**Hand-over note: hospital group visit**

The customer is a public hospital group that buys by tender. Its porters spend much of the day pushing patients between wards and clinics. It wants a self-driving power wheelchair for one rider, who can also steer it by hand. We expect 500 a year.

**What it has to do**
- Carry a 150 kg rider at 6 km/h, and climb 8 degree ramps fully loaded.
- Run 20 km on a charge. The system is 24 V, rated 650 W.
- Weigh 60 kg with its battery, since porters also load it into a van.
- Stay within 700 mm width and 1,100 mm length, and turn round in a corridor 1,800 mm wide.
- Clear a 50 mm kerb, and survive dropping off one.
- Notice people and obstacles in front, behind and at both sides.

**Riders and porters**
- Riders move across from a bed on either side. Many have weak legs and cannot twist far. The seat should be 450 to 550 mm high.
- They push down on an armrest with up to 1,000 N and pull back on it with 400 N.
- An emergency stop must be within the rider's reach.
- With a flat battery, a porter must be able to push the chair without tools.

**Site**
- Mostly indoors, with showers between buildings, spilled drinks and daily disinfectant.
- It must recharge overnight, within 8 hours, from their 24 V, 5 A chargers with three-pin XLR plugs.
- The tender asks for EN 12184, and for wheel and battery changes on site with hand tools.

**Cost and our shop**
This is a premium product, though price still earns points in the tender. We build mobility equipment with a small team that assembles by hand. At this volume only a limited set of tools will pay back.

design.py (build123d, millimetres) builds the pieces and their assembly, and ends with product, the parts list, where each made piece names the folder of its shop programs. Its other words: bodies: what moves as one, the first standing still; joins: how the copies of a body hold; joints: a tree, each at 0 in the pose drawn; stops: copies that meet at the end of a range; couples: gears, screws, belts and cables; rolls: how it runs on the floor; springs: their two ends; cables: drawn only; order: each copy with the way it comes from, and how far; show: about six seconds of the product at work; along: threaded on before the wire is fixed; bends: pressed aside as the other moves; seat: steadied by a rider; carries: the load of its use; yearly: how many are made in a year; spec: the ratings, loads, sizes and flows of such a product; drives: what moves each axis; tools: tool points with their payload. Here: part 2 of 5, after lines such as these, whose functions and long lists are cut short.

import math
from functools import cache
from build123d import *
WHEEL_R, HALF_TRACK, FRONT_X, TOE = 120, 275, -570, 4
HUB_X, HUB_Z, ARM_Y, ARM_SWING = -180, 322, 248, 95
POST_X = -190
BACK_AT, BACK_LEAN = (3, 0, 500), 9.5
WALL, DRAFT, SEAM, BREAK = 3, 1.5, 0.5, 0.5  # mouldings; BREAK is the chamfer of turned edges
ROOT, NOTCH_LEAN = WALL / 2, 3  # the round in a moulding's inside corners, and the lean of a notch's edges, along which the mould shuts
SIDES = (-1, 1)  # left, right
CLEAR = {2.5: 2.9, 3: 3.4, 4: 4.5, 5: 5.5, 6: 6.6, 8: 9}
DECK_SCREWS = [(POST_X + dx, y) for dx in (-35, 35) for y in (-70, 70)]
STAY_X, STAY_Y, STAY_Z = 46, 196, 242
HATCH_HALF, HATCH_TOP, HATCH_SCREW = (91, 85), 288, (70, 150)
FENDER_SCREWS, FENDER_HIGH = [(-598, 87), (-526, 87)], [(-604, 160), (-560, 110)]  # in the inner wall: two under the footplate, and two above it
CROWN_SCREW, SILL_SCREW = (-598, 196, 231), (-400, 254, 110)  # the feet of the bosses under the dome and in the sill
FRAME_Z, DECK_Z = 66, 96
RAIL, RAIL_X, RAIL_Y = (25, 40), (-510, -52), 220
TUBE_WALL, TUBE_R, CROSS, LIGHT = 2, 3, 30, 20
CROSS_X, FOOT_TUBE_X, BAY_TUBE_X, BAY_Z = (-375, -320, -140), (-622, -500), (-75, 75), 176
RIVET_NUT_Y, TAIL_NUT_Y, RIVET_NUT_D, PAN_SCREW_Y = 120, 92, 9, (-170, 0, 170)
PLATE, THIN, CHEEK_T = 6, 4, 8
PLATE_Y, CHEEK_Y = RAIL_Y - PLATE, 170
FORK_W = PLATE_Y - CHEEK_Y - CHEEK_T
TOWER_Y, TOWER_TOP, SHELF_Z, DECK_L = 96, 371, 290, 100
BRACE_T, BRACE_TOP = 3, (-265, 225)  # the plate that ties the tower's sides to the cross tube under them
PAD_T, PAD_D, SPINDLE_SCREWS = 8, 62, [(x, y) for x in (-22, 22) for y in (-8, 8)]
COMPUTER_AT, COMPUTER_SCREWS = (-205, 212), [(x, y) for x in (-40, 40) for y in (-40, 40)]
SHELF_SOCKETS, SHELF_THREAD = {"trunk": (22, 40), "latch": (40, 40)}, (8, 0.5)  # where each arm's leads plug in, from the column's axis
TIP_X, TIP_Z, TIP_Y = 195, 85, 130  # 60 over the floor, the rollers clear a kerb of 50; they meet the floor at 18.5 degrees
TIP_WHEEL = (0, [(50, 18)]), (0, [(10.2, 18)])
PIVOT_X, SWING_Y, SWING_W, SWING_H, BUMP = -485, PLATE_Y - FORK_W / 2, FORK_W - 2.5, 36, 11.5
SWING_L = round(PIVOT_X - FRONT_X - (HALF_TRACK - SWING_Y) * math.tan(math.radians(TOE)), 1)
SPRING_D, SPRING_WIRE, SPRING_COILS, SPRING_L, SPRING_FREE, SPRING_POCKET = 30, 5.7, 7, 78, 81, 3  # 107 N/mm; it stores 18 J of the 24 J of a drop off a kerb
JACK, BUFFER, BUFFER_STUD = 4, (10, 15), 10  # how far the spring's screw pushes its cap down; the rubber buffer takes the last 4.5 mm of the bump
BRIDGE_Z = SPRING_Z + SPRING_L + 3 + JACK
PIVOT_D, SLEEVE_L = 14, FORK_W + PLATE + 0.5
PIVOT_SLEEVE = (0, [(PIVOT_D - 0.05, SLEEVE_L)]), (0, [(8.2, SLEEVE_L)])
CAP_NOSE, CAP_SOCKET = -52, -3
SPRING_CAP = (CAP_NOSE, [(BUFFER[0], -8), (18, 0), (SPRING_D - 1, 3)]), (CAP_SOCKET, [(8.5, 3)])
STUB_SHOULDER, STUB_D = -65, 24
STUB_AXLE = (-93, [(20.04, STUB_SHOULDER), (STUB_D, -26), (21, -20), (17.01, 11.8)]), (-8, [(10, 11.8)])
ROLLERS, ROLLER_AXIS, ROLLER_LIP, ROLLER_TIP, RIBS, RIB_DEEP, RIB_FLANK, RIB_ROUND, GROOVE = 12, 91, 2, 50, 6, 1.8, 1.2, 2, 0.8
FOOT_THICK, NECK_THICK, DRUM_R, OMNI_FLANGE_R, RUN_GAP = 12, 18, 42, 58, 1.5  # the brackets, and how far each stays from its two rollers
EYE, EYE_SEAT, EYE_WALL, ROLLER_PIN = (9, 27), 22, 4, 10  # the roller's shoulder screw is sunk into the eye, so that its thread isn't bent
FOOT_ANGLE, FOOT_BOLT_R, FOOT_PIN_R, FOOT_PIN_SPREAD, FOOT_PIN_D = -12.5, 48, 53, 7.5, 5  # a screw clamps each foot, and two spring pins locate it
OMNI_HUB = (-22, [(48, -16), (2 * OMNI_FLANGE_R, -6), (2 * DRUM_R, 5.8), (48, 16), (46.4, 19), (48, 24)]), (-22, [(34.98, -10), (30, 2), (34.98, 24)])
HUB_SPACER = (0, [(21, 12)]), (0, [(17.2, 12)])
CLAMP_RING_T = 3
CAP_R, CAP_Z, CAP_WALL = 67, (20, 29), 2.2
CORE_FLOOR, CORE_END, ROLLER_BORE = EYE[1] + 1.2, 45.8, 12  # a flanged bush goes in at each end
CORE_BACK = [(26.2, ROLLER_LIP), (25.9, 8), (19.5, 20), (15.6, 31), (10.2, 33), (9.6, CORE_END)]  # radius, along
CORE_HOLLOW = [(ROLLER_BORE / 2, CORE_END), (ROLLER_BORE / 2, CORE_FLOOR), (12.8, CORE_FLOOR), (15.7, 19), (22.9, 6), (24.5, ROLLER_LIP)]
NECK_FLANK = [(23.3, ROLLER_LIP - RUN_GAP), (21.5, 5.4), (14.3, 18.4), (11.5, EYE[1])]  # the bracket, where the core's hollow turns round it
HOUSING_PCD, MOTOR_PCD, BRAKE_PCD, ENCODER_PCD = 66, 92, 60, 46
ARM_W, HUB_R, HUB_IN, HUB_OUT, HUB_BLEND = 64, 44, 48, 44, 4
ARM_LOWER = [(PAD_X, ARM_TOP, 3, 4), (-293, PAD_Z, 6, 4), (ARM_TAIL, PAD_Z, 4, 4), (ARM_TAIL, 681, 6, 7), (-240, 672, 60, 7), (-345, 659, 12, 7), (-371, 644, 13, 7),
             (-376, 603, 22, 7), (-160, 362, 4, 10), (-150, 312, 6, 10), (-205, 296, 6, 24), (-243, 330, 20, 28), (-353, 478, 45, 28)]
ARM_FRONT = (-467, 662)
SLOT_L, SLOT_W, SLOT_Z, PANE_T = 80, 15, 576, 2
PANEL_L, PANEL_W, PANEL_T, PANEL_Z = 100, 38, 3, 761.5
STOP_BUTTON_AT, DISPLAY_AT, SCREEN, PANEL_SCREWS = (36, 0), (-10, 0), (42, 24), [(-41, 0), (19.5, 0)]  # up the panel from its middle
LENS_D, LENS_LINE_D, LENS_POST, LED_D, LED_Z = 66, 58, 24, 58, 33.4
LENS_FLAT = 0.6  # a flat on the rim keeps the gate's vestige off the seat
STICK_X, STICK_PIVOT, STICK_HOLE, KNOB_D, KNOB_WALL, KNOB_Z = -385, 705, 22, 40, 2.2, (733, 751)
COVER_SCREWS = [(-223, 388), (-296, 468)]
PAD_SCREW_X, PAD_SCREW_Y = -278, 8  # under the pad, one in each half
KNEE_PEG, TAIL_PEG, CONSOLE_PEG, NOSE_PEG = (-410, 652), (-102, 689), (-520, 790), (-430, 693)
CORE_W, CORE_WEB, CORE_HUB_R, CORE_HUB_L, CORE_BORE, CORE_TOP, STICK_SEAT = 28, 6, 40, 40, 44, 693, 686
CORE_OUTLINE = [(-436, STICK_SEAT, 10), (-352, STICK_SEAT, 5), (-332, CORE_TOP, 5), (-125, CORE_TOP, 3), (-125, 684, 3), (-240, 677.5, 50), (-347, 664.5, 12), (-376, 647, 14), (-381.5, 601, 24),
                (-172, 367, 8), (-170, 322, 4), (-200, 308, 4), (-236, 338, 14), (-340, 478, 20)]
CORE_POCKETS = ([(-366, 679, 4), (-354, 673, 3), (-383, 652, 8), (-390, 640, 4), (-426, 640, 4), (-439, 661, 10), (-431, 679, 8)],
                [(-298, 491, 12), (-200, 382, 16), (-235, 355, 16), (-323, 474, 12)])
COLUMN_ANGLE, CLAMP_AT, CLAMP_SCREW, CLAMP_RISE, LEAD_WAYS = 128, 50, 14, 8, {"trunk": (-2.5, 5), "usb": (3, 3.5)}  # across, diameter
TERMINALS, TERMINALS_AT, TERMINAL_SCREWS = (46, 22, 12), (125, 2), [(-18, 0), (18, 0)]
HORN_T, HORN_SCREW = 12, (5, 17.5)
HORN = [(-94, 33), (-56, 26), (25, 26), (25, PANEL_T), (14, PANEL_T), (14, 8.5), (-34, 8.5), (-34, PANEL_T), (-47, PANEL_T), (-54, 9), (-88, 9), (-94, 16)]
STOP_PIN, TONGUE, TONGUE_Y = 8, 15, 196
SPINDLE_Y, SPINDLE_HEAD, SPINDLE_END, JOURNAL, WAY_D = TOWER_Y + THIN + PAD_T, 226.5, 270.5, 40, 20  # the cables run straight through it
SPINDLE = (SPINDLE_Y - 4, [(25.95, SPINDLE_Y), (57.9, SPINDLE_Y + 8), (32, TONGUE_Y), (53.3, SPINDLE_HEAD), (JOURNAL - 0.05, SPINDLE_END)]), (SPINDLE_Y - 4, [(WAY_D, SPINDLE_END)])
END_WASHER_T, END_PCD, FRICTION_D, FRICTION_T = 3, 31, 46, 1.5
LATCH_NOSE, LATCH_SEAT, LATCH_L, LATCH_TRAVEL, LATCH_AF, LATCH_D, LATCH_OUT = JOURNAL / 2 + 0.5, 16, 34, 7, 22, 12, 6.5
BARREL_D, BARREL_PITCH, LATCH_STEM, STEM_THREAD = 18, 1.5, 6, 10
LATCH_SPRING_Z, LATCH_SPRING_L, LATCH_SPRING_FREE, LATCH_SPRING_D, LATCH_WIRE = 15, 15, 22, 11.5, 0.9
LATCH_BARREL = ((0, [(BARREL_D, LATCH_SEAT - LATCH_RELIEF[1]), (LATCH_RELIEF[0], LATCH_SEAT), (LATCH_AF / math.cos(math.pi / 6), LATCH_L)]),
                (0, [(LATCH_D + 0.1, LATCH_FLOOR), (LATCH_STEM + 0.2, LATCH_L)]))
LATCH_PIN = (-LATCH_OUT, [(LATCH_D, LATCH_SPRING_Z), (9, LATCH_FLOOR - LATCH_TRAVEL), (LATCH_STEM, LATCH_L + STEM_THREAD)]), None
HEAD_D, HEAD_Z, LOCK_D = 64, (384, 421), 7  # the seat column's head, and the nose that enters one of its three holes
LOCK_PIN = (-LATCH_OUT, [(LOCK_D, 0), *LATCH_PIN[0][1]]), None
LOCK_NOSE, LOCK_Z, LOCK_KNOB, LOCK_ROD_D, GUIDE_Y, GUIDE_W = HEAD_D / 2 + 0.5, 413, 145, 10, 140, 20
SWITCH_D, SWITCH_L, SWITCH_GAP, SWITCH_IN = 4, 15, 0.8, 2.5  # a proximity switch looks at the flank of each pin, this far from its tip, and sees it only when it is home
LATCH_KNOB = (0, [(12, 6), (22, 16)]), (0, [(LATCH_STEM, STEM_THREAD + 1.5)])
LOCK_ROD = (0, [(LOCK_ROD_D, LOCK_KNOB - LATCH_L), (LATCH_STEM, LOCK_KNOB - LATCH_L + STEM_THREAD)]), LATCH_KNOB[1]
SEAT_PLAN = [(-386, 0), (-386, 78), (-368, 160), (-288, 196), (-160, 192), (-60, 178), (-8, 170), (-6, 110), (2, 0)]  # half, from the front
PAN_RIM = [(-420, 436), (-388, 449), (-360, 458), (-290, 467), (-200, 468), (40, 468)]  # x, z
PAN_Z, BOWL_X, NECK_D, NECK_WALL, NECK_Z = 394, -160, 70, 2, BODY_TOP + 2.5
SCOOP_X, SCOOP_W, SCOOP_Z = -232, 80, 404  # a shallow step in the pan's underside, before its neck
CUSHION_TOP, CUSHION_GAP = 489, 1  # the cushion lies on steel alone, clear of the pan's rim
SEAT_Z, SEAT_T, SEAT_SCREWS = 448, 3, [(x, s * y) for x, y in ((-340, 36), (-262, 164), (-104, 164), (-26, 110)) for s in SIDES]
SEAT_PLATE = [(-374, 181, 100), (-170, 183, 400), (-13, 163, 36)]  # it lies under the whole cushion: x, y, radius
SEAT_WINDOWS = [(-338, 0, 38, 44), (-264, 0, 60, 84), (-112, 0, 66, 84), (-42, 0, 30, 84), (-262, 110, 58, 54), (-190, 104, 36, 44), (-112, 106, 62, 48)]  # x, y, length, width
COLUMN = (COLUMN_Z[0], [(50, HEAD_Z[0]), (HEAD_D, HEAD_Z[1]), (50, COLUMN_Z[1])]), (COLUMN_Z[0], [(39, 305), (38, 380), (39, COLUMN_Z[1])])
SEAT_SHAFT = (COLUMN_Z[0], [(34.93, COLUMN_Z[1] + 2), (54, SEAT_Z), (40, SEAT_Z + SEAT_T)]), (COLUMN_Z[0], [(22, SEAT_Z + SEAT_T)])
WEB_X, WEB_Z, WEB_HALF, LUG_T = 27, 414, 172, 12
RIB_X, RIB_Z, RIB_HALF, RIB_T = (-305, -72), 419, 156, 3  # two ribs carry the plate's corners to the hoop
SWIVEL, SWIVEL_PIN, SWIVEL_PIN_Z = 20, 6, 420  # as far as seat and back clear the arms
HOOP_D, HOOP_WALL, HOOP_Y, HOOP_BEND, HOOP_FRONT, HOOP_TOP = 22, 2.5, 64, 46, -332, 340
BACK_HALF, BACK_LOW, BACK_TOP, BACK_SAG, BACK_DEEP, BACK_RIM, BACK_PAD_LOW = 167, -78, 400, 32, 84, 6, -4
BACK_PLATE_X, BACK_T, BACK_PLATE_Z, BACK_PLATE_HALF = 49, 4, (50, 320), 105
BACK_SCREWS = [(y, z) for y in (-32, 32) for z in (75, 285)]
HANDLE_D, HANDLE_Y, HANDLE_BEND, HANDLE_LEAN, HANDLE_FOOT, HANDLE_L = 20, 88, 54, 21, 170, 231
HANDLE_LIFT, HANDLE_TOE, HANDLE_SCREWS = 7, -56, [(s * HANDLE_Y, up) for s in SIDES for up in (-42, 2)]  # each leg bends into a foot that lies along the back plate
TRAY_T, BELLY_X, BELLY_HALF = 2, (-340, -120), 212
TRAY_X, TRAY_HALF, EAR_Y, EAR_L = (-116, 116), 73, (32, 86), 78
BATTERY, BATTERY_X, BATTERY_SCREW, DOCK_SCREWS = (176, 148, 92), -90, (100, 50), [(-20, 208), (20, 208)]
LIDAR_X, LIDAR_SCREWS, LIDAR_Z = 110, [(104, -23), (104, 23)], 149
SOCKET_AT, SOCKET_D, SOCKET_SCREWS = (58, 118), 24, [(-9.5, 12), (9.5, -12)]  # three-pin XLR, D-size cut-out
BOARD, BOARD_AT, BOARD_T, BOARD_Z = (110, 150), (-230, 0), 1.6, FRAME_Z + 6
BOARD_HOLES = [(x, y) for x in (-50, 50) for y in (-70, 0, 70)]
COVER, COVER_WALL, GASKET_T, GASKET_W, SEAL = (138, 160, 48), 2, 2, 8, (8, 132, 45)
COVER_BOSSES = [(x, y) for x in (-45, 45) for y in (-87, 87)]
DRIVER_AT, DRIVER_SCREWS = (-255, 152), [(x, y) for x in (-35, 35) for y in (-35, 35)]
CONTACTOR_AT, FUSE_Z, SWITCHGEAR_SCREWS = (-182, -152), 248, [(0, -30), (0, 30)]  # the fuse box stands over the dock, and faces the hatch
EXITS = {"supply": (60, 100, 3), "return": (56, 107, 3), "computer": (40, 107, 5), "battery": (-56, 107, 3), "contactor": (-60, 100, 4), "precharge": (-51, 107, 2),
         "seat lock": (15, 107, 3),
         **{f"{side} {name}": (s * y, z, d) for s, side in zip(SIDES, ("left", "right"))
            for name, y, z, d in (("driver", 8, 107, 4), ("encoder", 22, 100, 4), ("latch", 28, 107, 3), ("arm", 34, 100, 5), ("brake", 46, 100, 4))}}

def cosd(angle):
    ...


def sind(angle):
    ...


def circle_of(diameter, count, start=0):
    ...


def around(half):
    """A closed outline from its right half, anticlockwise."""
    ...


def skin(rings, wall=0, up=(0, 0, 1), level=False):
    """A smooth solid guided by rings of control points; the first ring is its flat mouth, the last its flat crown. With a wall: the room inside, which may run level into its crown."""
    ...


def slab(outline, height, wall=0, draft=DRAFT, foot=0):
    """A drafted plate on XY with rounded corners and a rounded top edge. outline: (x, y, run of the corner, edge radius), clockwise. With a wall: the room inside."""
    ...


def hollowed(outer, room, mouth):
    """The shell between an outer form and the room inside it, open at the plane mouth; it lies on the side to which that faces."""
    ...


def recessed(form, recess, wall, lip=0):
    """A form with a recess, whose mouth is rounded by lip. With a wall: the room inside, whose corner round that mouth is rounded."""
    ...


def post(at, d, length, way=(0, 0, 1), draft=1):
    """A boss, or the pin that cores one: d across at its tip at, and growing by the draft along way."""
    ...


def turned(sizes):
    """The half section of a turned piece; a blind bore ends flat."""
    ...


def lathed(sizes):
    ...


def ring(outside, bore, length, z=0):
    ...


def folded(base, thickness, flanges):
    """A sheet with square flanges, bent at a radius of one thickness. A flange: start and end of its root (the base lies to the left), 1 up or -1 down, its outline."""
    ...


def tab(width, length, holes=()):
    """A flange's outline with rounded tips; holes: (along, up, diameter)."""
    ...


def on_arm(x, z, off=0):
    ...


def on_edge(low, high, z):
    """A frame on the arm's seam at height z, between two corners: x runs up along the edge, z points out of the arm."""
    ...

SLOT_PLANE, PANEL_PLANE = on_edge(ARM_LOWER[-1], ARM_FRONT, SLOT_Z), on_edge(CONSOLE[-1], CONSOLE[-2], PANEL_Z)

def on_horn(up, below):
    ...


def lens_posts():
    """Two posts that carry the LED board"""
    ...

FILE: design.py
def lens_disc():
    """A fine groove sets off its rim."""
    with BuildPart() as part:
        add(post((0, 0, HUB_OUT), LENS_D - 0.1, PANE_T, (0, 0, -1)))
        with Locations((0, 0, HUB_OUT + 0.3)):
            Torus(LENS_LINE_D / 2, 0.7, mode=Mode.SUBTRACT)
        split(bisect_by=Plane((LENS_D / 2 - LENS_FLAT, 0, HUB_OUT - PANE_T), z_dir=(cosd(1), 0, sind(1))), keep=Keep.BOTTOM)
    return part.part


def make_hub_lens():
    with BuildPart() as part:
        add(lens_disc())
        add(lens_posts())
    return part.part


def make_led_board():
    with BuildPart() as part:
        with BuildSketch():
            Circle(LED_D / 2)
            with Locations((0, -LENS_POST), (0, LENS_POST)):
                Circle(1.2, mode=Mode.SUBTRACT)
        extrude(amount=BOARD_T)
    return part.part


def knob_form(wall):
    height = KNOB_Z[1] - KNOB_Z[0] - wall
    with BuildPart() as part:
        with BuildSketch(Plane.XZ) as side:
            Polygon((0, -wall), (KNOB_D / 2 - wall, -wall), (KNOB_D / 2 - wall - 0.6, height), (0, height), align=None)
            fillet(side.vertices().group_by(Axis.Y)[-1].sort_by(Axis.X)[-1], 6 - wall)
        revolve(axis=Axis.Z)
    return part.part


STEM, STEM_SEAT, STEM_L, KNOB_THREAD = 5, 3.5, 8, 9.5  # the joystick's M5 stem


def knob_boss():
    return post((0, 0, STEM_SEAT), 9, 13.5)


def make_joystick_knob():
    with BuildPart() as part:
        add(knob_form(0))
        add(knob_form(KNOB_WALL), mode=Mode.SUBTRACT)
        add(knob_boss())
        with Locations(Plane((0, 0, STEM_SEAT), z_dir=(0, 0, -1))):
            Hole(STEM / 2, KNOB_THREAD)
    return part.part


# ---- the arm's cast core and its pivot
STOP_PINS = circle_of((2 * TONGUE + STOP_PIN) / cosd(ARM_SWING / 2), 2, ARM_SWING / 2)
ARM_LEADS = Rotation(0, 0, COLUMN_ANGLE)
TERMINAL_TAPS = [ARM_LEADS * Location(TERMINALS_AT) * Location(spot) for spot in TERMINAL_SCREWS]
CORE_FRONT = on_edge(ARM_LOWER[-1], ARM_FRONT, SLOT_Z).offset(-16)
CAMERA_SCREWS, STICK_SCREWS = [(-41, 0), (41, 0)], [STICK_X - 20, STICK_X + 20]
CORE_HOLES = [([(0, 0)], CORE_BORE), (STOP_PINS, STOP_PIN), ([on_arm(*p) for p in COVER_SCREWS], 4), ([on_arm(*KNEE_PEG)], 3.4)]
CORE_THREAD = 9


@cache
def core_casting(console, stock=0):
    """A beam from the hub to the armrest, drafted both ways from its middle; stock lies on the hub's faces."""
    outline = [(x - HUB_X, z - HUB_Z, run, 2) for x, z, run in CORE_OUTLINE]
    outline += [(*tuple(CORE_FRONT.from_local_coords((u, 0)))[:2], run, 2) for u, run in ((-66, 10), (102, 10))]
    with BuildPart() as part:
        add(slab(outline, CORE_W / 2, draft=2))
        for pocket in CORE_POCKETS:
            corners = [(x - HUB_X, z - HUB_Z, run, 2.5) for x, z, run in pocket]
            add(slab(corners, (CORE_W - CORE_WEB) / 2 + 1, draft=3).mirror(Plane.XY.offset(CORE_W / 4 + 0.5)), mode=Mode.SUBTRACT)
        Cone(CORE_HUB_R, CORE_HUB_R - (CORE_HUB_L / 2 + stock) * sind(2), CORE_HUB_L / 2 + stock, align=(Align.CENTER, Align.CENTER, Align.MIN))
        if console:
            add(slab([(*tuple(on_horn(*corner))[:2], 2, 1) for corner in HORN], HORN_T / 2, draft=2))
        with Locations(Location((LATCH_NOSE + LATCH_SEAT, 0, 0), (0, -1.2, 0))):  # the latch's seat
            Box(8, 40, 60, align=(Align.MIN, Align.CENTER, Align.CENTER), mode=Mode.SUBTRACT)
        mirror(about=Plane.XY)
    return part.part


def clamp_seat(console):
    """Where the cable clamp's screw enters the core's outer face."""
    out = 1 if console else -1
    return Plane((ARM_LEADS * Location((CLAMP_AT, CLAMP_SCREW, out * CORE_W / 2))).position, z_dir=(0, 0, out))


def machined_core(console):
    with BuildPart() as part:
        add(core_casting(console))
        for spots, d in CORE_HOLES:
            with Locations(*spots):
                Hole(d / 2)
        with Locations(Plane.YZ.offset(LATCH_NOSE + LATCH_SEAT)):
            CounterSinkHole(BARREL_D / 2, BARREL_D / 2 + BREAK, LATCH_SEAT + 4, 90)
        with Locations(*TERMINAL_TAPS):
            Hole(1.5)
        with Locations(clamp_seat(console)):
            Hole(2, CORE_THREAD)
        with Locations(*(Plane(CORE_FRONT.from_local_coords(p), z_dir=CORE_FRONT.z_dir) for p in CAMERA_SCREWS)):
            Hole(1.5, CORE_THREAD)
        with Locations(*(Plane(on_arm(PAD_SCREW_X, CORE_TOP, s * PAD_SCREW_Y), z_dir=(0, 1, 0)) for s in SIDES)):
            Hole(2, CORE_THREAD)
        if console:
            with Locations(*(Plane(on_arm(x, STICK_SEAT), z_dir=(0, 1, 0)) for x in STICK_SCREWS)):
                Hole(1.5, CORE_THREAD)
            with Locations(*(Plane(on_horn(up, PANEL_T), z_dir=PANEL_PLANE.z_dir) for up, _ in PANEL_SCREWS)):
                Hole(2, CORE_THREAD)
            with Locations(on_horn(*HORN_SCREW)):
                Hole(2)
    return part.part


def make_arm_core():
    return machined_core(False)


def make_console_core():
    return machined_core(True)


LATCH_HOLE, LATCH_DEEP, END_THREAD, FLATS_Y, FLATS_L = LATCH_D + 0.2, 7, 9, TONGUE_Y - 4, SPINDLE_HEAD - TONGUE_Y + 4.5
END_SCREWS, END_HEAD, END_BORE = circle_of(END_PCD, 3, 60), 9, WAY_D - 1
ARM_SWITCH = Vector(LATCH_NOSE - LATCH_OUT + SWITCH_IN, 0, ARM_Y + LATCH_D / 2 + SWITCH_GAP)


def make_spindle():
    with BuildPart() as part:
        revolve(turned(SPINDLE), Axis.Z)
        with Locations(*((s * (TONGUE + 10), 0, FLATS_Y) for s in SIDES)):  # the arm's two stops
            Box(20, 60, FLATS_L, align=(Align.CENTER, Align.CENTER, Align.MIN), mode=Mode.SUBTRACT)
        with Locations(*((x, y, SPINDLE_Y + 4) for x, y in SPINDLE_SCREWS)):
            Hole(CLEAR[6] / 2, 5)
        with Locations(Plane((JOURNAL / 2, 0, ARM_Y), z_dir=(1, 0, 0))):
            Hole(LATCH_HOLE / 2, LATCH_DEEP)
        with Locations(*((x, y, SPINDLE_END) for x, y in END_SCREWS)):
            Hole(2, END_THREAD)
        with Locations((ARM_SWITCH.X, 0, SPINDLE_END)):
            Hole(SWITCH_D / 2 + 0.05, SPINDLE_END - ARM_Y)
    return part.part


def make_end_washer():
    """Its screws lie flush, since the arm's leads sweep over them; the latch's switch goes in through the small hole."""
    with BuildPart() as part:
        add(ring(FRICTION_D, END_BORE, END_WASHER_T))
        with Locations(*((x, y, END_WASHER_T) for x, y in END_SCREWS)):
            CounterSinkHole(CLEAR[4] / 2, END_HEAD / 2, counter_sink_angle=90)
        with Locations((ARM_SWITCH.X, 0)):
            Hole(3)
    return part.part


def make_friction_washer():
    return ring(FRICTION_D, JOURNAL + 0.3, FRICTION_T)


def make_latch_barrel():
    with BuildPart() as part:
        revolve(turned(LATCH_BARREL), Axis.Z)
        with BuildSketch():
            RegularPolygon(LATCH_AF / 2, 6, major_radius=False)
        extrude(amount=LATCH_L, mode=Mode.INTERSECT)
    return part.part


def make_latch_pin():
    return lathed(LATCH_PIN)


def make_lock_pin():
    return lathed(LOCK_PIN)


def make_latch_spring():
    return ring(LATCH_SPRING_D, LATCH_SPRING_D - 2 * LATCH_WIRE, LATCH_SPRING_L)


def make_latch_knob():
    return lathed(LATCH_KNOB)


def make_lock_rod():
    return lathed(LOCK_ROD)


# ================================================================ seat
def seat_ring(size, height):
    """The seat's plan, scaled about the middle of its bowl; height(x, y) gives each point's z."""
    return [(BOWL_X + (x - BOWL_X) * size, y * size, height(x, y)) for x, y in around(SEAT_PLAN)]


def pan_scoop(wall):
    with BuildPart() as part:
        with BuildSketch(Plane.XY.offset(SCOOP_Z + wall)):
            with Locations((SCOOP_X + wall, 0)):
                RectangleRounded(120, SCOOP_W + 2 * wall, 8 + wall, align=(Align.MAX, Align.CENTER))
        extrude(amount=-20, taper=-8)
        fillet(part.edges().group_by(Axis.Z)[-1], ROOT + wall)
    return part.part


@cache
def pan_form(wall):
    def band(rise):
        return lambda x, y: 446 + rise - 15 * ((x - BOWL_X) / 230) ** 2 - 10 * max(x - BOWL_X, 0) / 160

    rings = [seat_ring(1.008, lambda x, y: 484), seat_ring(1, band(10)), seat_ring(0.997, band(0)), seat_ring(0.95, band(-6)),
             seat_ring(0.8, lambda x, y: 411 - x / 36), seat_ring(0.6, lambda x, y: 400 - x / 70), seat_ring(0.42, lambda x, y: PAN_Z), seat_ring(0.36, lambda x, y: PAN_Z)]
    return recessed(skin(rings, wall, (0, 0, -1)), pan_scoop(wall), wall)


@cache
def over_rim(gap=0):
    """All that lies above the pan's rim."""
    with BuildPart() as part:
        with BuildSketch(Plane.XZ.shift_origin((0, 0, gap))):
            with BuildLine():
                Spline(PAN_RIM)
                Polyline(PAN_RIM[-1], (PAN_RIM[-1][0], 560), (PAN_RIM[0][0], 560), PAN_RIM[0])
            make_face()
        extrude(amount=260, both=True)
    return part.part


HOOP_Z = SEAT_Z - HOOP_D / 2


def pan_neck():
    return post((POST_X, 0, NECK_Z), NECK_D, PAN_Z + WALL / 2 - NECK_Z)


def pan_bosses():
    """The pan is only a cover: it hangs under the seat plate by eight screws near its rim"""
    return [(post((x, y, SEAT_Z), 8.5, 50, (0, 0, -1), 0.5) & pan_form(WALL / 2)) - (post((x, y, SEAT_Z - 40), 2.6, 41, draft=0.5) & pan_form(WALL)) for x, y in SEAT_SCREWS]


def pan_notches():
    """Ways for the column, the hoop's legs and the lock's rod"""
    with BuildPart() as part:
        with BuildSketch(Plane.XY.offset(HOOP_Z - HOOP_D / 2 - 6)):
            with Locations(*((0, s * HOOP_Y) for s in SIDES)):
                RectangleRounded(90, HOOP_D + 4, 4)
        extrude(amount=70, taper=-NOTCH_LEAN)
        with BuildSketch(Plane.XY.offset(PAN_Z)):
            with Locations((POST_X, 150)):
                RectangleRounded(GUIDE_W + 4, 82, 6)
        extrude(amount=36, taper=-1.5)
        add(post((POST_X, 0, NECK_Z - 1.5), NECK_D - 2 * NECK_WALL, 14))
    return part.part


def make_seat_pan():
    with BuildPart() as part:
        add(hollowed(pan_form(0), pan_form(WALL), Plane((0, 0, 476), z_dir=(0, 0, -1))))
        add([pan_neck(), *pan_bosses()])
        add([over_rim(), pan_notches()], mode=Mode.SUBTRACT)
    return part.part


@cache
def cushion_form():
    def crest(x, y):
        return CUSHION_TOP + 3 + (8 + 15 * math.exp(-((x + 200) / 130) ** 2)) * (y / 195) ** 2 - 8 * max(0, (-250 - x) / 140) ** 2

    rings = [seat_ring(1.018, lambda x, y: 425), seat_ring(1.012, lambda x, y: crest(x, y) - 36), seat_ring(1.006, lambda x, y: crest(x, y) - 16), seat_ring(0.94, crest),
             seat_ring(0.78, lambda x, y: crest(x, y) * 0.8 + 0.2 * (CUSHION_TOP + 10)), seat_ring(0.55, lambda x, y: crest(x, y) * 0.3 + 0.7 * CUSHION_TOP),
             seat_ring(0.3, lambda x, y: CUSHION_TOP), seat_ring(0.15, lambda x, y: CUSHION_TOP)]
    return skin(rings)


@cache
def cushion_plug():
    """The cushion's underside, which sits inside the pan's rim on the seat plate, and clears the screws' heads"""
    plug = skin([seat_ring(0.97, lambda x, y: 471), seat_ring(0.962, lambda x, y: SEAT_Z + SEAT_T)], up=(0, 0, -1))
    return plug - [post((x, y, SEAT_Z + SEAT_T + 4), 10, 5, (0, 0, -1), 5) for x, y in SEAT_SCREWS]


def make_seat_cushion():
    with BuildPart() as part:
        add(cushion_form())
        add(over_rim(CUSHION_GAP), mode=Mode.INTERSECT)
        add(cushion_plug())
    return part.part


def make_seat_plate():
    corners = [(x, -y, r) for x, y, r in SEAT_PLATE] + SEAT_PLATE[::-1]
    with BuildPart() as part:
        with BuildSketch() as face:
            Polygon(*(corner[:2] for corner in corners), align=None)
            for x, y, r in corners:
                fillet(face.vertices().sort_by_distance((x, y))[0], r)
            for x, y, length, width in SEAT_WINDOWS:
                with Locations(*{(x, s * y) for s in SIDES}):
                    RectangleRounded(length, width, 14, mode=Mode.SUBTRACT)
            with Locations((POST_X, 0)):
                Circle(20.15, mode=Mode.SUBTRACT)
            with Locations(*SEAT_SCREWS):
                Circle(CLEAR[4] / 2, mode=Mode.SUBTRACT)
        extrude(amount=SEAT_T)
    return part.part


def under_seat(half, thickness):
    """A plate across the seat, from the right half of its lower edge; the hoop's legs lie in its two slots."""
    half = [*half, (half[-1][0], SEAT_Z)]
    with BuildPart() as part:
        with BuildSketch():
            Polygon(*half, *((-y, z) for y, z in half[::-1]), align=None)
            with Locations(*((s * HOOP_Y, HOOP_Z + 10) for s in SIDES)):
                SlotCenterToCenter(20, HOOP_D + 0.3, 90, mode=Mode.SUBTRACT)
        extrude(amount=thickness)
    return part.part


def make_seat_web():
    """It bridges the column's head, and tapers out to the seat's edge"""
    return under_seat([(20, HEAD_Z[1] + 1.5), (32, WEB_Z), (HOOP_Y + 12, WEB_Z), (WEB_HALF, SEAT_Z - 4)], PLATE)


def make_seat_rib():
    return under_seat([(HOOP_Y + 8, RIB_Z), (RIB_HALF, SEAT_Z - 5)], RIB_T)


def make_lock_lug():
    foot = LOCK_Z - 14
    with BuildPart() as part:
        add(plate([(-WEB_X, foot), (WEB_X, foot), (WEB_X, SEAT_Z - 2), (-WEB_X, SEAT_Z - 2)], LUG_T, corner=0))
        with Locations(Plane((0, LOCK_Z, 0), z_dir=(0, 0, -1))):
            CounterSinkHole(BARREL_D / 2, BARREL_D / 2 + BREAK, counter_sink_angle=90)
    return part.part


def make_rod_guide():
    """Carries the lock's rod close to its knob"""
    with BuildPart() as part:
        with BuildSketch():
            with Locations((0, LOCK_Z)):
                Circle(GUIDE_W / 2)
                Rectangle(GUIDE_W, SEAT_Z - LOCK_Z, align=(Align.CENTER, Align.MIN))
                Circle(LOCK_ROD_D / 2 + 0.1, mode=Mode.SUBTRACT)
        extrude(amount=PLATE)
    return part.part


SWIVEL_PIN_AT = Plane((0, 15, SWIVEL_PIN_Z), z_dir=(0, -1, 0))


def make_seat_shaft():
    with BuildPart() as part:
        revolve(turned(SEAT_SHAFT), Axis.Z)
        with Locations(SWIVEL_PIN_AT):
            Hole(SWIVEL_PIN / 2)
    return part.part


BACK = Location(BACK_AT, (0, BACK_LEAN, 0))
HOOP_X = BACK_PLATE_X + BACK_T + HOOP_D / 2
HOOP_KNEE = (BACK_AT[2] - HOOP_X * sind(BACK_LEAN) - HOOP_Z) / -cosd(BACK_LEAN)  # along the back, where its line meets the legs' line


def hoop_corners():
    half = [Vector(HOOP_FRONT, -HOOP_Y, HOOP_Z), *((BACK * Location((HOOP_X, -HOOP_Y, z))).position for z in (HOOP_KNEE, HOOP_TOP))]
    return half + [Vector(p.X, -p.Y, p.Z) for p in half[::-1]]


def make_back_hoop():
    with BuildPart() as part:
        with BuildLine() as path:
            FilletPolyline(*hoop_corners(), radius=HOOP_BEND)
        with BuildSketch(Plane(hoop_corners()[0], z_dir=(1, 0, 0))):
            Circle(HOOP_D / 2)
            Circle(HOOP_D / 2 - HOOP_WALL, mode=Mode.SUBTRACT)
        sweep(path=path.wire())
    return part.part


def make_back_plate():
    with BuildPart() as part:
        with BuildSketch():
            with Locations((0, sum(BACK_PLATE_Z) / 2)):
                RectangleRounded(2 * BACK_PLATE_HALF, BACK_PLATE_Z[1] - BACK_PLATE_Z[0], 45)
                with GridLocations(0, 98, 1, 2):
                    RectangleRounded(98, 80, 18, mode=Mode.SUBTRACT)
            with Locations(*BACK_SCREWS):
                Circle(CLEAR[4] / 2, mode=Mode.SUBTRACT)
            with Locations(*((y, HANDLE_FOOT + up) for y, up in HANDLE_SCREWS)):
                Circle(CLEAR[6] / 2, mode=Mode.SUBTRACT)
        extrude(amount=BACK_T)
    return part.part


HANDLE_WAY = Vector(0, cosd(HANDLE_LEAN), sind(HANDLE_LEAN))


def handle_corners():
    half = [Vector(-HANDLE_Y, HANDLE_TOE, HANDLE_LIFT), *(Vector(-HANDLE_Y, 0, 0) + HANDLE_WAY * along for along in (HANDLE_LIFT / sind(HANDLE_LEAN), HANDLE_L))]
    return half + [Vector(-p.X, p.Y, p.Z) for p in half[::-1]]


def make_push_handle():
    """A bent rod whose feet are milled to lie on XY."""
    with BuildPart() as part:
        with BuildLine() as path:
            FilletPolyline(*handle_corners(), radius=HANDLE_BEND)
        with BuildSketch(Plane(handle_corners()[0], z_dir=(0, 1, 0))):
            Circle(HANDLE_D / 2)
        sweep(path=path.wire())
        split(bisect_by=Plane.XY)
        with Locations(*HANDLE_SCREWS):
            Hole(3)
    return part.part


def hollow(y):
    """How far the back lies behind its side edges."""
    return BACK_SAG * (1 - (y / BACK_HALF) ** 2)


def back_ring(inset, depth, low=BACK_LOW, bent=1, size=1):
    """The back's outline, drawn in by inset and scaled about its middle; bent is the share of the hollow that it follows."""
    w, foot, top = BACK_HALF - inset, low + inset * 0.5, BACK_TOP - inset
    corner = 48 if low == BACK_LOW else 6
    arc = [(top - w + 1.026 * w * cosd(a), 1.026 * w * sind(a)) for a in (0, 22.5, 45, 67.5)]
    half, middle = [*arc, (top - w, w), (140, w), (low + 84, w), (foot + corner, w - 4), (foot, w * 0.55), (foot, 0)], (low + BACK_TOP) / 2
    return [(depth + bent * hollow(y * size), y * size, middle + (z - middle) * size) for z, y in around(half)]


@cache
def back_form(wall):
    rings = [back_ring(-1, -20, bent=0), back_ring(0, 8), back_ring(0.5, 23), back_ring(11, 33), back_ring(36, 60, bent=0.5), back_ring(60, BACK_DEEP, bent=0),
             back_ring(60, BACK_DEEP, bent=0, size=0.8)]
    return skin(rings, wall, (1, 0, 0))


@cache
def before_back(depth):
    """All that lies in front of the back's hollow, moved back by depth."""
    with BuildPart() as part:
        with BuildSketch(Plane.XY.offset(BACK_LOW - 60)):
            with BuildLine():
                Bezier((depth + hollow(220), -220), (depth + 2 * BACK_SAG - hollow(220), 0), (depth + hollow(220), 220))
                Polyline((depth + hollow(220), 220), (-70, 220), (-70, -220), (depth + hollow(220), -220))
            make_face()
        extrude(amount=BACK_TOP - BACK_LOW + 120)
    return part.part


def back_bosses():
    foot = BACK_PLATE_X + BACK_T
    return [post((foot, y, z), 8.5, BACK_DEEP - foot - 1, (1, 0, 0), 0.5) - post((BACK_DEEP - 4, y, z), 2.9, BACK_DEEP - foot, (-1, 0, 0), 0.5) for y, z in BACK_SCREWS]


def back_notches():
    """Slots for the handle's legs"""
    with BuildPart() as part:
        with BuildSketch(Plane.YZ.offset(100)):
            with Locations(*((s * HANDLE_Y, HANDLE_FOOT + 68) for s in SIDES)):
                SlotOverall(84, HANDLE_D + 2, 90)
        extrude(amount=-40, taper=-1)
    return part.part


def make_back_shell():
    with BuildPart() as part:
        add(hollowed(back_form(0), back_form(WALL), Plane.YZ.offset(-10)))
        add(back_bosses())
        add([before_back(BACK_RIM), back_notches()], mode=Mode.SUBTRACT)
    return part.part


BACK_PAD_T = 15


@cache
def back_pad_form():
    low = BACK_PAD_LOW
    rings = [back_ring(3.2, 70, low, 0), back_ring(4.4, 10, low), back_ring(5, -1, low), back_ring(15, -4, low), back_ring(40, -4, low), back_ring(40, -3, low, size=0.6),
             back_ring(40, BACK_SAG - 2.5, low, 0, 0.2), back_ring(40, BACK_SAG - 2.5, low, 0, 0.1)]
    return skin(rings)


def back_pad_land():
    """The flat by which the cushion holds to the back plate"""
    with BuildPart() as part:
        with BuildSketch(Plane.YZ.offset(BACK_PLATE_X)):
            with Locations((0, sum(BACK_PLATE_Z) / 2)):
                RectangleRounded(2 * BACK_PLATE_HALF, BACK_PLATE_Z[1] - BACK_PLATE_Z[0], 45)
        extrude(amount=-16.5, taper=-10)
    return part.part


def make_back_cushion():
    with BuildPart() as part:
        add(back_pad_form())
        add(before_back(BACK_PAD_T), mode=Mode.INTERSECT)
        add(back_pad_land())
    return part.part


# ================================================================ welded frame; upright plates are drawn in x and z
def box_section(width, height):
    with BuildSketch() as section:
        RectangleRounded(width, height, TUBE_R)
        RectangleRounded(width - 2 * TUBE_WALL, height - 2 * TUBE_WALL, TUBE_R - TUBE_WALL, mode=Mode.SUBTRACT)
    return section.sketch


def make_rail():
    with BuildPart() as part:
        extrude(Plane.YZ * box_section(*RAIL), RAIL_X[1] - RAIL_X[0])
    return part.part


def make_cross_tube():
    with BuildPart() as part:
        extrude(Plane.XZ * box_section(CROSS, CROSS), RAIL_Y, both=True)
        with Locations(*((0, y, -CROSS / 2) for y in PAN_SCREW_Y)):
            Hole(RIVET_NUT_D / 2, 2 * TUBE_WALL)
    return part.part


def make_light_tube():
    with BuildPart() as part:
        extrude(Plane.XZ * box_section(LIGHT, LIGHT), PLATE_Y, both=True)
        with Locations(*((0, s * RIVET_NUT_Y, LIGHT / 2) for s in SIDES)):
            Hole(RIVET_NUT_D / 2, 2 * TUBE_WALL)
    return part.part


def make_tail_tube():
    """The anti-tip arms twist it; its holes lie between them, where it is only bent."""
    with BuildPart() as part:
        extrude(Plane.XZ * box_section(CROSS, CROSS), PLATE_Y, both=True)
        with Locations(*((0, s * TAIL_NUT_Y, CROSS / 2) for s in SIDES)):
            Hole(RIVET_NUT_D / 2, 2 * TUBE_WALL)
    return part.part


def plate(outline, thickness, holes=(), corner=4, windows=()):
    """A cut plate with rounded outer corners; holes: (x, y, diameter); windows: (x, y, width, height)."""
    with BuildPart() as part:
        with BuildSketch() as face:
            Polygon(*outline, align=None)
            turns = [(b, (b[0] - a[0]) * (c[1] - b[1]) - (b[1] - a[1]) * (c[0] - b[0])) for a, b, c in zip(outline[-1:] + outline, outline, outline[1:] + outline[:1])]
            if corner:
                fillet([face.vertices().sort_by_distance(spot)[0] for spot, turn in turns if turn > 0], corner)
            for x, y, d in holes:
                with Locations((x, y)):
                    Circle(d / 2, mode=Mode.SUBTRACT)
            for x, y, width, height in windows:
                with Locations((x, y)):
                    RectangleRounded(width, height, 12, mode=Mode.SUBTRACT)
        extrude(amount=thickness)
    return part.part

HOUSING_SCREWS = circle_of(HOUSING_PCD, 4, 45)


def make_motor_plate():
    outline = [(-118, FRAME_Z), (30, FRAME_Z), (94, 138), (94, BAY_Z + 6), (-94, BAY_Z + 6), (-118, 112)]
    return plate(outline, PLATE, [(0, WHEEL_R, 52.2), *((x, WHEEL_R + y, CLEAR[6]) for x, y in HOUSING_SCREWS)], 8, [(-68, 131, 46, 32)])


SPRING_X = PIVOT_X - SWING_L
SLOT_LOW, SLOT_HIGH = WHEEL_R - STUB_D / 2, round(WHEEL_R + STUB_D / 2 + (SWING_L + (RAIL_Y - SWING_Y) * sind(TOE)) * sind(BUMP), 1)


def make_outer_cheek():
    """The jaws of its slot are the swing arm's two stops."""
    outline = [(-638, 72), (-520, FRAME_Z), (-438, FRAME_Z), (-438, 112), (-470, 150), (-534, BRIDGE_Z), (-592, BRIDGE_Z), (-592, SLOT_HIGH), (-550, SLOT_HIGH), (-550, SLOT_LOW),
               (-600, SLOT_LOW), (-638, 100)]
    return plate(outline, PLATE, [(PIVOT_X, WHEEL_R, PIVOT_D)], windows=[(-520, 142, 28, 56)])


def make_inner_cheek():
    low, half = DECK_Z - LIGHT + 2, LIGHT / 2 + 0.2
    notches = [p for x in FOOT_TUBE_X for p in ((x - half, low), (x - half, DECK_Z), (x + half, DECK_Z), (x + half, low))]
    outline = [(-642, low), *notches, (-472, low), (-472, 136), (-536, BRIDGE_Z), (-592, BRIDGE_Z), (-642, 150)]
    return plate(outline, CHEEK_T, [(PIVOT_X, WHEEL_R, 8), *((x, z, 4) for x, z in FENDER_SCREWS + FENDER_HIGH)], 2, [(-609, 128, 38, 38), (-554, 160, 50, 76)])


def make_spring_bridge():
    half = FORK_W / 2 + 3  # it lies on both cheeks
    return plate([(-22, -half), (22, -half), (22, half), (-22, half)], PLATE, [(0, 0, 8)], 0)


def make_sill_lug():
    root = RAIL_Y + 5 - SILL_SCREW[1]
    return plate([(-15, root), (15, root), (8, 7), (-8, 7)], THIN, [(0, 0, CLEAR[4])], 2)


BRACE_RUN = Vector(BRACE_TOP[0] - CROSS_X[1], 0, BRACE_TOP[1] - DECK_Z)


def make_tower_brace():
    length = round(BRACE_RUN.length)
    return plate([(0, -TOWER_Y), (length, -TOWER_Y), (length, TOWER_Y), (0, TOWER_Y)], BRACE_T, corner=0, windows=[(length / 2, 0, 80, 126)])


def make_tower_side():
    front, rear, half = CROSS_X[1], CROSS_X[2], CROSS / 2
    outline = [(front - half, DECK_Z), (front + half, DECK_Z), (front + 45, 140), (rear - 35, 140), (rear - half, DECK_Z), (rear + half, DECK_Z), (POST_X + DECK_L / 2 + 4, TOWER_TOP + 4),
               (POST_X - DECK_L / 2, TOWER_TOP + 4), (-246, 290), (-284, 190), (front - half, 112)]
    holes = [(HUB_X, HUB_Z, 32), *((HUB_X + x, HUB_Z + z, CLEAR[6]) for x, z in SPINDLE_SCREWS), *((COMPUTER_AT[0] + x, COMPUTER_AT[1] + y, CLEAR[4]) for x, y in COMPUTER_SCREWS)]
    return plate(outline, THIN, holes, 3, [(*COMPUTER_AT, 62, 100)])


SEAT_SWITCH = Vector(0, LOCK_NOSE - LATCH_OUT + SWITCH_IN, LOCK_Z - LOCK_D / 2 - SWITCH_GAP)
SHELF_TAPS = [(x, s * y) for x, y in SHELF_SOCKETS.values() for s in SIDES]


def make_tower_deck():
    """The bay beside the column's hole lets the seat's switch through."""
    outline = [(-DECK_L / 2, -TOWER_Y), (DECK_L / 2, -TOWER_Y), (DECK_L / 2, TOWER_Y), (-DECK_L / 2, TOWER_Y)]
    with BuildPart() as part:
        add(plate(outline, THIN, [(0, 0, 50.3), *((x - POST_X, y, 4) for x, y in DECK_SCREWS), *((*spot, SHELF_THREAD[0]) for spot in SHELF_TAPS)], 0))
        with BuildSketch():
            RectangleRounded(3 * SWITCH_D, SEAT_SWITCH.Y + SWITCH_D, 2, align=(Align.CENTER, Align.MIN))
        extrude(amount=THIN, mode=Mode.SUBTRACT)
    return part.part


def make_spindle_pad():
    with BuildPart() as part:
        with BuildSketch():
            Circle(PAD_D / 2)
            Circle(13.1, mode=Mode.SUBTRACT)
            with Locations(*SPINDLE_SCREWS):
                Circle(3, mode=Mode.SUBTRACT)
        extrude(amount=PAD_T)
    return part.part


NOTCH_Z = SWIVEL_PIN_Z - 5
LOCK_HOLES = [Plane(Vector(0, HEAD_D / 2, LOCK_Z).rotate(Axis.Z, turn), z_dir=Vector(0, 1, 0).rotate(Axis.Z, turn)) for turn in (-SWIVEL, 0, SWIVEL)]


def make_seat_column():
    """The lock's pin enters a closed hole straight ahead and at both ends of the swivel, and so holds the seat down too; a switch watches the middle one. The stop pin runs in a notch."""
    with BuildPart() as part:
        revolve(turned(COLUMN), Axis.Z)
        with BuildSketch(Plane.XY.offset(NOTCH_Z)):
            flank = [Vector(r, SWIVEL_PIN / 2).rotate(Axis.Z, SWIVEL) for r in (12, HEAD_D * 0.6)]
            Polygon(*((p.X, -p.Y) for p in flank), *((p.X, p.Y) for p in flank[::-1]), align=None, rotation=-90)
        extrude(amount=20, mode=Mode.SUBTRACT)
        with Locations(*LOCK_HOLES):
            Hole(LOCK_D / 2 + 0.1, LATCH_DEEP)
        with Locations(Plane((0, SEAT_SWITCH.Y, HEAD_Z[0]), z_dir=(0, 0, -1))):
            Hole(SWITCH_D / 2 + 0.05, LOCK_Z - HEAD_Z[0])
    return part.part


def make_anti_tip_arm():
    """It is slid onto the tail tube, and welded all round it."""
    x, z, half = BAY_TUBE_X[1], BAY_Z - CROSS / 2, CROSS / 2 + 7
    outline = [(x - half, z + half), (x - half, z - half), (128, 86), (TIP_X - 6, TIP_Z - 12), (TIP_X + 12, TIP_Z - 12), (TIP_X + 12, TIP_Z + 11), (140, 118), (x + half, z + half)]
    with BuildPart() as part:
        add(plate(outline, PLATE, [(TIP_X, TIP_Z, 8)], 6))
        with BuildSketch():
            with Locations((x, z)):
                RectangleRounded(CROSS + 0.4, CROSS + 0.4, TUBE_R)
        extrude(amount=PLATE, mode=Mode.SUBTRACT)
    return part.part


def make_anti_tip_roller():
    return lathed(TIP_WHEEL)


STAY_W, STAY_T = 20, 3


def stay_sheet():
    root = PLATE_Y - STAY_Y - 2 * STAY_T
    with BuildSketch() as base:
        with Locations((0, root)):
            Rectangle(STAY_W, root + 8, align=(Align.CENTER, Align.MAX))
        fillet(base.vertices().group_by(Axis.Y)[0], 3)
        Circle(CLEAR[4] / 2, mode=Mode.SUBTRACT)
    return base.sketch, STAY_T, [((STAY_W / 2, root), (-STAY_W / 2, root), -1, tab(STAY_W, STAY_Z - BAY_Z + 6))]


def make_shell_stay():
    return folded(*stay_sheet())


# ================================================================ trays
TRAY_WINGS = list(zip(BAY_TUBE_X, (RIVET_NUT_Y, TAIL_NUT_Y)))
TRAY_SCREWS = [(x, s * y) for x, y in TRAY_WINGS for s in SIDES]
CLINCH_D, FUSE_SCREWS = 6.4, [(y, FUSE_Z) for _, y in SWITCHGEAR_SCREWS]


def tray_sheet():
    front, rear = TRAY_X
    wings = [p for x, y in TRAY_WINGS for p in ((x - 14, TRAY_HALF), (x - 14, y + 12), (x + 14, y + 12), (x + 14, TRAY_HALF))]
    half, width, root = [(front, TRAY_HALF), *wings[:-1], (wings[-1][0], EAR_Y[1]), (rear, EAR_Y[1])], EAR_Y[1] - EAR_Y[0], BAY_Z - TRAY_T
    with BuildSketch() as base:
        Polygon(*((x, -y) for x, y in half), *half[::-1], align=None)
        fillet([v for v in base.vertices() if abs(v.Y) > TAIL_NUT_Y], 5)
        for spots, d in ((TRAY_SCREWS, CLEAR[6]), (LIDAR_SCREWS, CLEAR[3]), ([BATTERY_SCREW], CLINCH_D)):
            with Locations(*spots):
                Circle(d / 2, mode=Mode.SUBTRACT)
    nut = root - HATCH_SCREW[1]
    socket = [(SOCKET_AT[0] + y - EAR_Y[0], root - SOCKET_AT[1] - z, d) for y, z, d in [(0, 0, SOCKET_D), *((*p, CLEAR[3]) for p in SOCKET_SCREWS)]]
    dock = [(40 - y, z - BAY_Z - 2 * TRAY_T, CLEAR[4]) for y, z in DOCK_SCREWS + FUSE_SCREWS]
    return base.sketch, TRAY_T, [((-54, -TRAY_HALF), (54, -TRAY_HALF), 1, tab(108, 24)), ((54, TRAY_HALF), (-54, TRAY_HALF), 1, tab(108, 24)), ((front, 40), (front, -40), 1, tab(80, FUSE_Z - BAY_Z + 8, dock)),
                                 ((rear, -EAR_Y[1]), (rear, -EAR_Y[0]), -1, tab(width, 40, [(EAR_Y[1] - HATCH_SCREW[0], nut, CLINCH_D)])),
                                 ((rear, EAR_Y[0]), (rear, EAR_Y[1]), -1, tab(width, EAR_L, [(HATCH_SCREW[0] - EAR_Y[0], nut, CLINCH_D), *socket]))]


def make_battery_tray():
    return folded(*tray_sheet())


BELLY_SCREWS = [(x, y) for x in CROSS_X[1:] for y in PAN_SCREW_Y]
STANDOFFS = [(BOARD_AT[0] + x, BOARD_AT[1] + y) for x, y in BOARD_HOLES]
COVER_FEET = [(BOARD_AT[0] + x, BOARD_AT[1] + y) for x, y in COVER_BOSSES]
UNIT_SCREWS = [(DRIVER_AT[0] + x, s * DRIVER_AT[1] + y) for s in SIDES for x, y in DRIVER_SCREWS] + [(CONTACTOR_AT[0] + x, CONTACTOR_AT[1] + y) for x, y in SWITCHGEAR_SCREWS]


def make_belly_pan():
    outline = [(BELLY_X[0], -BELLY_HALF), (BELLY_X[1], -BELLY_HALF), (BELLY_X[1], BELLY_HALF), (BELLY_X[0], BELLY_HALF)]
    return plate(outline, TRAY_T, [*((*p, CLEAR[6]) for p in BELLY_SCREWS), *((*p, CLEAR[4]) for p in UNIT_SCREWS), *((*p, 4.2) for p in STANDOFFS),
                                   *((*p, 3.9) for p in COVER_FEET)], 10)


def make_control_board():
    with BuildPart() as part:
        with BuildSketch():
            Rectangle(*BOARD)
            with Locations(*BOARD_HOLES):
                Circle(1.6, mode=Mode.SUBTRACT)
        extrude(amount=BOARD_T)
    return part.part


def cover_form(wall):
    """The board's cover, with its rim on z = 0."""
    with BuildPart() as part:
        with BuildSketch():
            RectangleRounded(COVER[0] - 2 * wall, COVER[1] - 2 * wall, 5 - wall)
        extrude(amount=COVER[2] - wall, taper=1)
        fillet(part.edges().group_by(Axis.Z)[-1], 3 - wall)
    return part.part


def cover_window():
    with BuildPart() as part:
        with BuildSketch(Plane.YZ.offset(COVER[0] / 2 - 6)):
            Trapezoid(SEAL[1], SEAL[2] - GASKET_T + 1, 90 - NOTCH_LEAN, align=(Align.CENTER, Align.MIN))
        extrude(amount=12)
    return part.part


def cover_ears():
    """Four bosses on ribs; they reach down to the pan, and so set the gasket's squeeze."""
    with BuildPart() as part:
        for x, y in COVER_BOSSES:
            add([post((x, y, 10), 7, 10, (0, 0, -1)), post((x, y, -GASKET_T), 6.5, GASKET_T)])
        with BuildSketch():
            with Locations(*((x, y - math.copysign(5, y)) for x, y in COVER_BOSSES)):
                Rectangle(2, 6)
        extrude(amount=9, taper=1)
    return part.part


def cover_pins():
    return [post((x, y, 11), 2.5, GASKET_T + 12, (0, 0, -1), 0.5) for x, y in COVER_BOSSES]


def make_board_cover():
    with BuildPart() as part:
        add([cover_form(0), cover_ears()])
        add([cover_form(COVER_WALL), cover_window(), *cover_pins()], mode=Mode.SUBTRACT)
    return part.part


def make_cover_gasket():
    """A foam frame, open where the foam block stands; the cover squeezes it by a third."""
    with BuildPart() as part:
        with BuildSketch():
            RectangleRounded(COVER[0] + GASKET_W - COVER_WALL, COVER[1] + GASKET_W - COVER_WALL, 8)
            RectangleRounded(COVER[0] - GASKET_W, COVER[1] - GASKET_W, 1, mode=Mode.SUBTRACT)
            with Locations((COVER[0] / 2, 0)):
                Rectangle(2 * GASKET_W, SEAL[1], mode=Mode.SUBTRACT)
        extrude(amount=GASKET_T + 1)
    return part.part


def make_cable_seal():
    """Each lead is pushed down a slit into its hole; the block leans a degree less than the cover's window, which squeezes it."""
    top = SEAL[2] + 1.5
    with BuildPart() as part:
        with BuildSketch():
            Trapezoid(SEAL[1], top, 91 - NOTCH_LEAN, align=(Align.CENTER, Align.MIN))
            for y, z, d in EXITS.values():
                with Locations((y, z - FRAME_Z)):
                    Circle(d / 2, mode=Mode.SUBTRACT)
                    Rectangle(0.5, top, align=(Align.CENTER, Align.MIN), mode=Mode.SUBTRACT)
        extrude(amount=SEAL[0])
    return part.part


# ================================================================ front suspension and omni wheels
SWING_ENDS, SWING_CORNER, SWING_BORE, STUB_BORE = (-SWING_L - 18, 16), 6, 16, 20
STUB_PLANE = Plane(Vector(-SWING_L, 0, 0) + Vector(-sind(TOE), 0, cosd(TOE)) * ((HALF_TRACK - SWING_Y) / cosd(TOE) + STUB_SHOULDER), x_dir=(cosd(TOE), 0, sind(TOE)), z_dir=(-sind(TOE), 0, cosd(TOE)))


def make_swing_arm():
    """Turned over, the same arm serves the other side"""
    with BuildPart() as part:
        with BuildSketch():
            with Locations((sum(SWING_ENDS) / 2, 0)):
                RectangleRounded(SWING_ENDS[1] - SWING_ENDS[0], SWING_H, SWING_CORNER)
        extrude(amount=SWING_W / 2, both=True)
        Hole(SWING_BORE / 2)
        with Locations(STUB_PLANE):
            Hole(STUB_BORE / 2)
            Cylinder(STUB_D / 2 + 1, 10, align=(Align.CENTER, Align.CENTER, Align.MIN), mode=Mode.SUBTRACT)
        with Locations(*(Plane((-SWING_L, s * SWING_H / 2, 0), z_dir=(0, s, 0)) for s in SIDES)):
            Hole(SPRING_D / 2 + 0.5, SPRING_POCKET)
    return part.part


def make_pivot_sleeve():
    return lathed(PIVOT_SLEEVE)


def make_front_spring():
    return ring(SPRING_D, SPRING_D - 2 * SPRING_WIRE, SPRING_L)


def make_spring_cap():
    with BuildPart() as part:
        revolve(turned(SPRING_CAP), Axis.Z)
        with Locations(Plane((0, 0, CAP_NOSE), z_dir=(0, 0, -1))):
            Hole(2, BUFFER_STUD + 1.5)
    return part.part


def make_stub_axle():
    return lathed(STUB_AXLE)


def make_hub_spacer():
    return lathed(HUB_SPACER)


BRACKET_BOLTS = circle_of(2 * FOOT_BOLT_R, ROLLERS, FOOT_ANGLE)
BRACKET_PINS = [spot for pair in zip(*(circle_of(2 * FOOT_PIN_R, ROLLERS, FOOT_ANGLE + s * FOOT_PIN_SPREAD) for s in SIDES)) for spot in pair]


def make_omni_hub():
    with BuildPart() as part:
        revolve(turned(OMNI_HUB), Axis.Z)
        with Locations(*BRACKET_BOLTS):
            Hole(3)
        with Locations(*BRACKET_PINS):
            Hole(FOOT_PIN_D / 2)
    return part.part


def make_clamp_ring():
    with BuildPart() as part:
        with BuildSketch():
            Circle(OMNI_FLANGE_R)
            Circle(DRUM_R - 2, mode=Mode.SUBTRACT)
            with Locations(*BRACKET_BOLTS):
                Circle(CLEAR[6] / 2, mode=Mode.SUBTRACT)
            with Locations(*BRACKET_PINS):
                Circle(FOOT_PIN_D / 2, mode=Mode.SUBTRACT)
        extrude(amount=CLAMP_RING_T)
    return part.part


def beside_roller(angle):
    """A point that stays RUN_GAP from the crowns of the roller before, that far round from its large end."""
    return (Vector(2 * ROLLER_AXIS, 0) + Vector(-WHEEL_R - RUN_GAP, 0).rotate(Axis.Z, -angle)).rotate(Axis.Z, -360 / ROLLERS)


@cache
def bracket_casting():
    """Its foot lies between the hub's flange and the clamp ring; its wide neck slips between two rollers, and its eye fills the hollow of its own."""
    top, reach = NECK_FLANK[0][1], ROLLER_AXIS + ROLLER_PIN / 2 + EYE_WALL
    foot, flank = [Vector(DRUM_R + 0.4, 0).rotate(Axis.Z, FOOT_ANGLE + s * 13) for s in (1, 0, -1)], [beside_roller(angle) for angle in (3, 14, 25)]
    with BuildSketch() as outline:
        with BuildLine():
            ThreePointArc(*foot)
            Line(foot[2], flank[0])
            ThreePointArc(*flank)
            Polyline(flank[2], (reach, EYE[0]), (reach, EYE[1]), (OMNI_FLANGE_R, EYE[1]), (OMNI_FLANGE_R, top), foot[0])
        make_face()
        fillet([outline.vertices().sort_by_distance(corner)[0] for corner in (flank[0], (reach, EYE[0]))], 2)
    with BuildSketch() as swept:
        Polygon((0, top), *((ROLLER_AXIS - r, along) for r, along in NECK_FLANK), (0, EYE[1]), align=None)
        fillet(swept.vertices().sort_by_distance((ROLLER_AXIS - NECK_FLANK[0][0], top))[0], 2.5)
    with BuildPart() as part:
        extrude(outline.sketch, NECK_THICK / 2, both=True)
        revolve(swept.sketch, Axis((ROLLER_AXIS, 0, 0), (0, 1, 0)), mode=Mode.SUBTRACT)
        add([post((0, 0, s * FOOT_THICK / 2), 2 * OMNI_FLANGE_R + 1, NECK_THICK / 2, (0, 0, s), 45) for s in SIDES], mode=Mode.SUBTRACT)
    return part.part


def make_roller_bracket():
    with BuildPart() as part:
        add(bracket_casting())
        with Locations(BRACKET_BOLTS[0]):
            Hole(CLEAR[6] / 2)
        with Locations(*BRACKET_PINS[:2]):
            Hole(FOOT_PIN_D / 2)
        with Locations(Plane((ROLLER_AXIS, EYE[1], 0), z_dir=(0, 1, 0))):
            CounterBoreHole(4, ROLLER_PIN / 2, EYE[1] - EYE_SEAT)
    return part.part


def half_section(points):
    with BuildSketch(Plane.XZ) as section:
        Polygon(*points, align=None)
    return section.sketch


def core_section(inside):
    """The roller core's back, on which the tread is vulcanised; inside closes the section."""
    with BuildSketch(Plane.XZ) as section:
        Polygon(*CORE_BACK, *inside, align=None)
        fillet([section.vertices().sort_by_distance(corner)[0] for corner in (*CORE_BACK[2:5], *inside[2:3])], 2)
    return section.sketch


def make_roller_core():
    with BuildPart() as part:
        revolve(core_section(CORE_HOLLOW), Axis.Z)
    return part.part


TREAD_RECESS = CORE_BACK[-1][0]


def tread_section(inside):
    """Six rounded ribs whose crowns lie on the wheel's circle; inside closes the section."""
    pitch = (ROLLER_TIP - ROLLER_LIP + GROOVE) / RIBS

    def on_circle(along, below):
        return math.sqrt(WHEEL_R ** 2 - along ** 2) - ROLLER_AXIS - below, along

    rib = ((0, RIB_DEEP), (RIB_FLANK, 0), (pitch - GROOVE - RIB_FLANK, 0), (pitch - GROOVE, RIB_DEEP))
    corners = [on_circle(ROLLER_LIP + k * pitch + along, below) for k in range(RIBS) for along, below in rib]
    with BuildSketch(Plane.XZ) as section:
        Polygon(*corners, *inside, align=None)
        fillet([section.vertices().sort_by_distance(corner)[0] for corner in corners[1::4] + corners[2::4]], RIB_ROUND)
    return section.sketch


def make_roller_tread():
    with BuildPart() as part:
        revolve(tread_section([(TREAD_RECESS + 0.2, ROLLER_TIP), (TREAD_RECESS, CORE_END), (0, CORE_END), (0, ROLLER_LIP)]), Axis.Z)
        revolve(core_section([(0, CORE_END), (0, ROLLER_LIP)]), Axis.Z, mode=Mode.SUBTRACT)
    return part.part


def cap_form(wall):
    with BuildPart() as part:
        with BuildSketch(Plane.XZ) as side:
            Polygon((0, CAP_Z[0] - wall), (CAP_R - wall, CAP_Z[0] - wall), (CAP_R - wall - 0.4, CAP_Z[1] - wall), (0, CAP_Z[1] - wall), align=None)
            fillet(side.vertices().group_by(Axis.Y)[-1].sort_by(Axis.X)[-1], 3.2 - wall)
        revolve(axis=Axis.Z)
    return part.part


COLLAR_BACK, COLLAR_SLOT = [(25.6, 15), (25.8, 28)], 5


def cap_collar():
    """Four tongues whose beads snap into the groove of the hub's nose; each bead is ramped both ways, to strip from its mould and to be prised off"""
    with BuildPart() as part:
        with BuildSketch(Plane.XZ):
            Polygon((24.4, 15), *COLLAR_BACK, (24.05, 28), (24.2, 19.1), (23.4, 18.3), (23.4, 17.6), align=None)
        revolve(axis=Axis.Z)
        with BuildSketch(Plane.XY.offset(14)):
            Rectangle(60, COLLAR_SLOT)
            Rectangle(COLLAR_SLOT, 60)
        extrude(amount=12, taper=2, mode=Mode.SUBTRACT)
    return part.part


def cap_star():
    """Six shallow fields that leave a star standing."""
    with BuildPart() as part:
        with BuildSketch(Plane.XY.offset(CAP_Z[1] - 0.5)) as fields:
            Circle(CAP_R - 5)
            for k in range(6):
                with Locations(Location((0, 0), 60 * k + 30)):
                    Polygon((0, -10), (CAP_R, -4), (CAP_R, 4), (0, 10), align=None, mode=Mode.SUBTRACT)
            fillet(fields.vertices().filter_by(lambda v: Vector(v).length < 40), 7)
        extrude(amount=2)
    return part.part
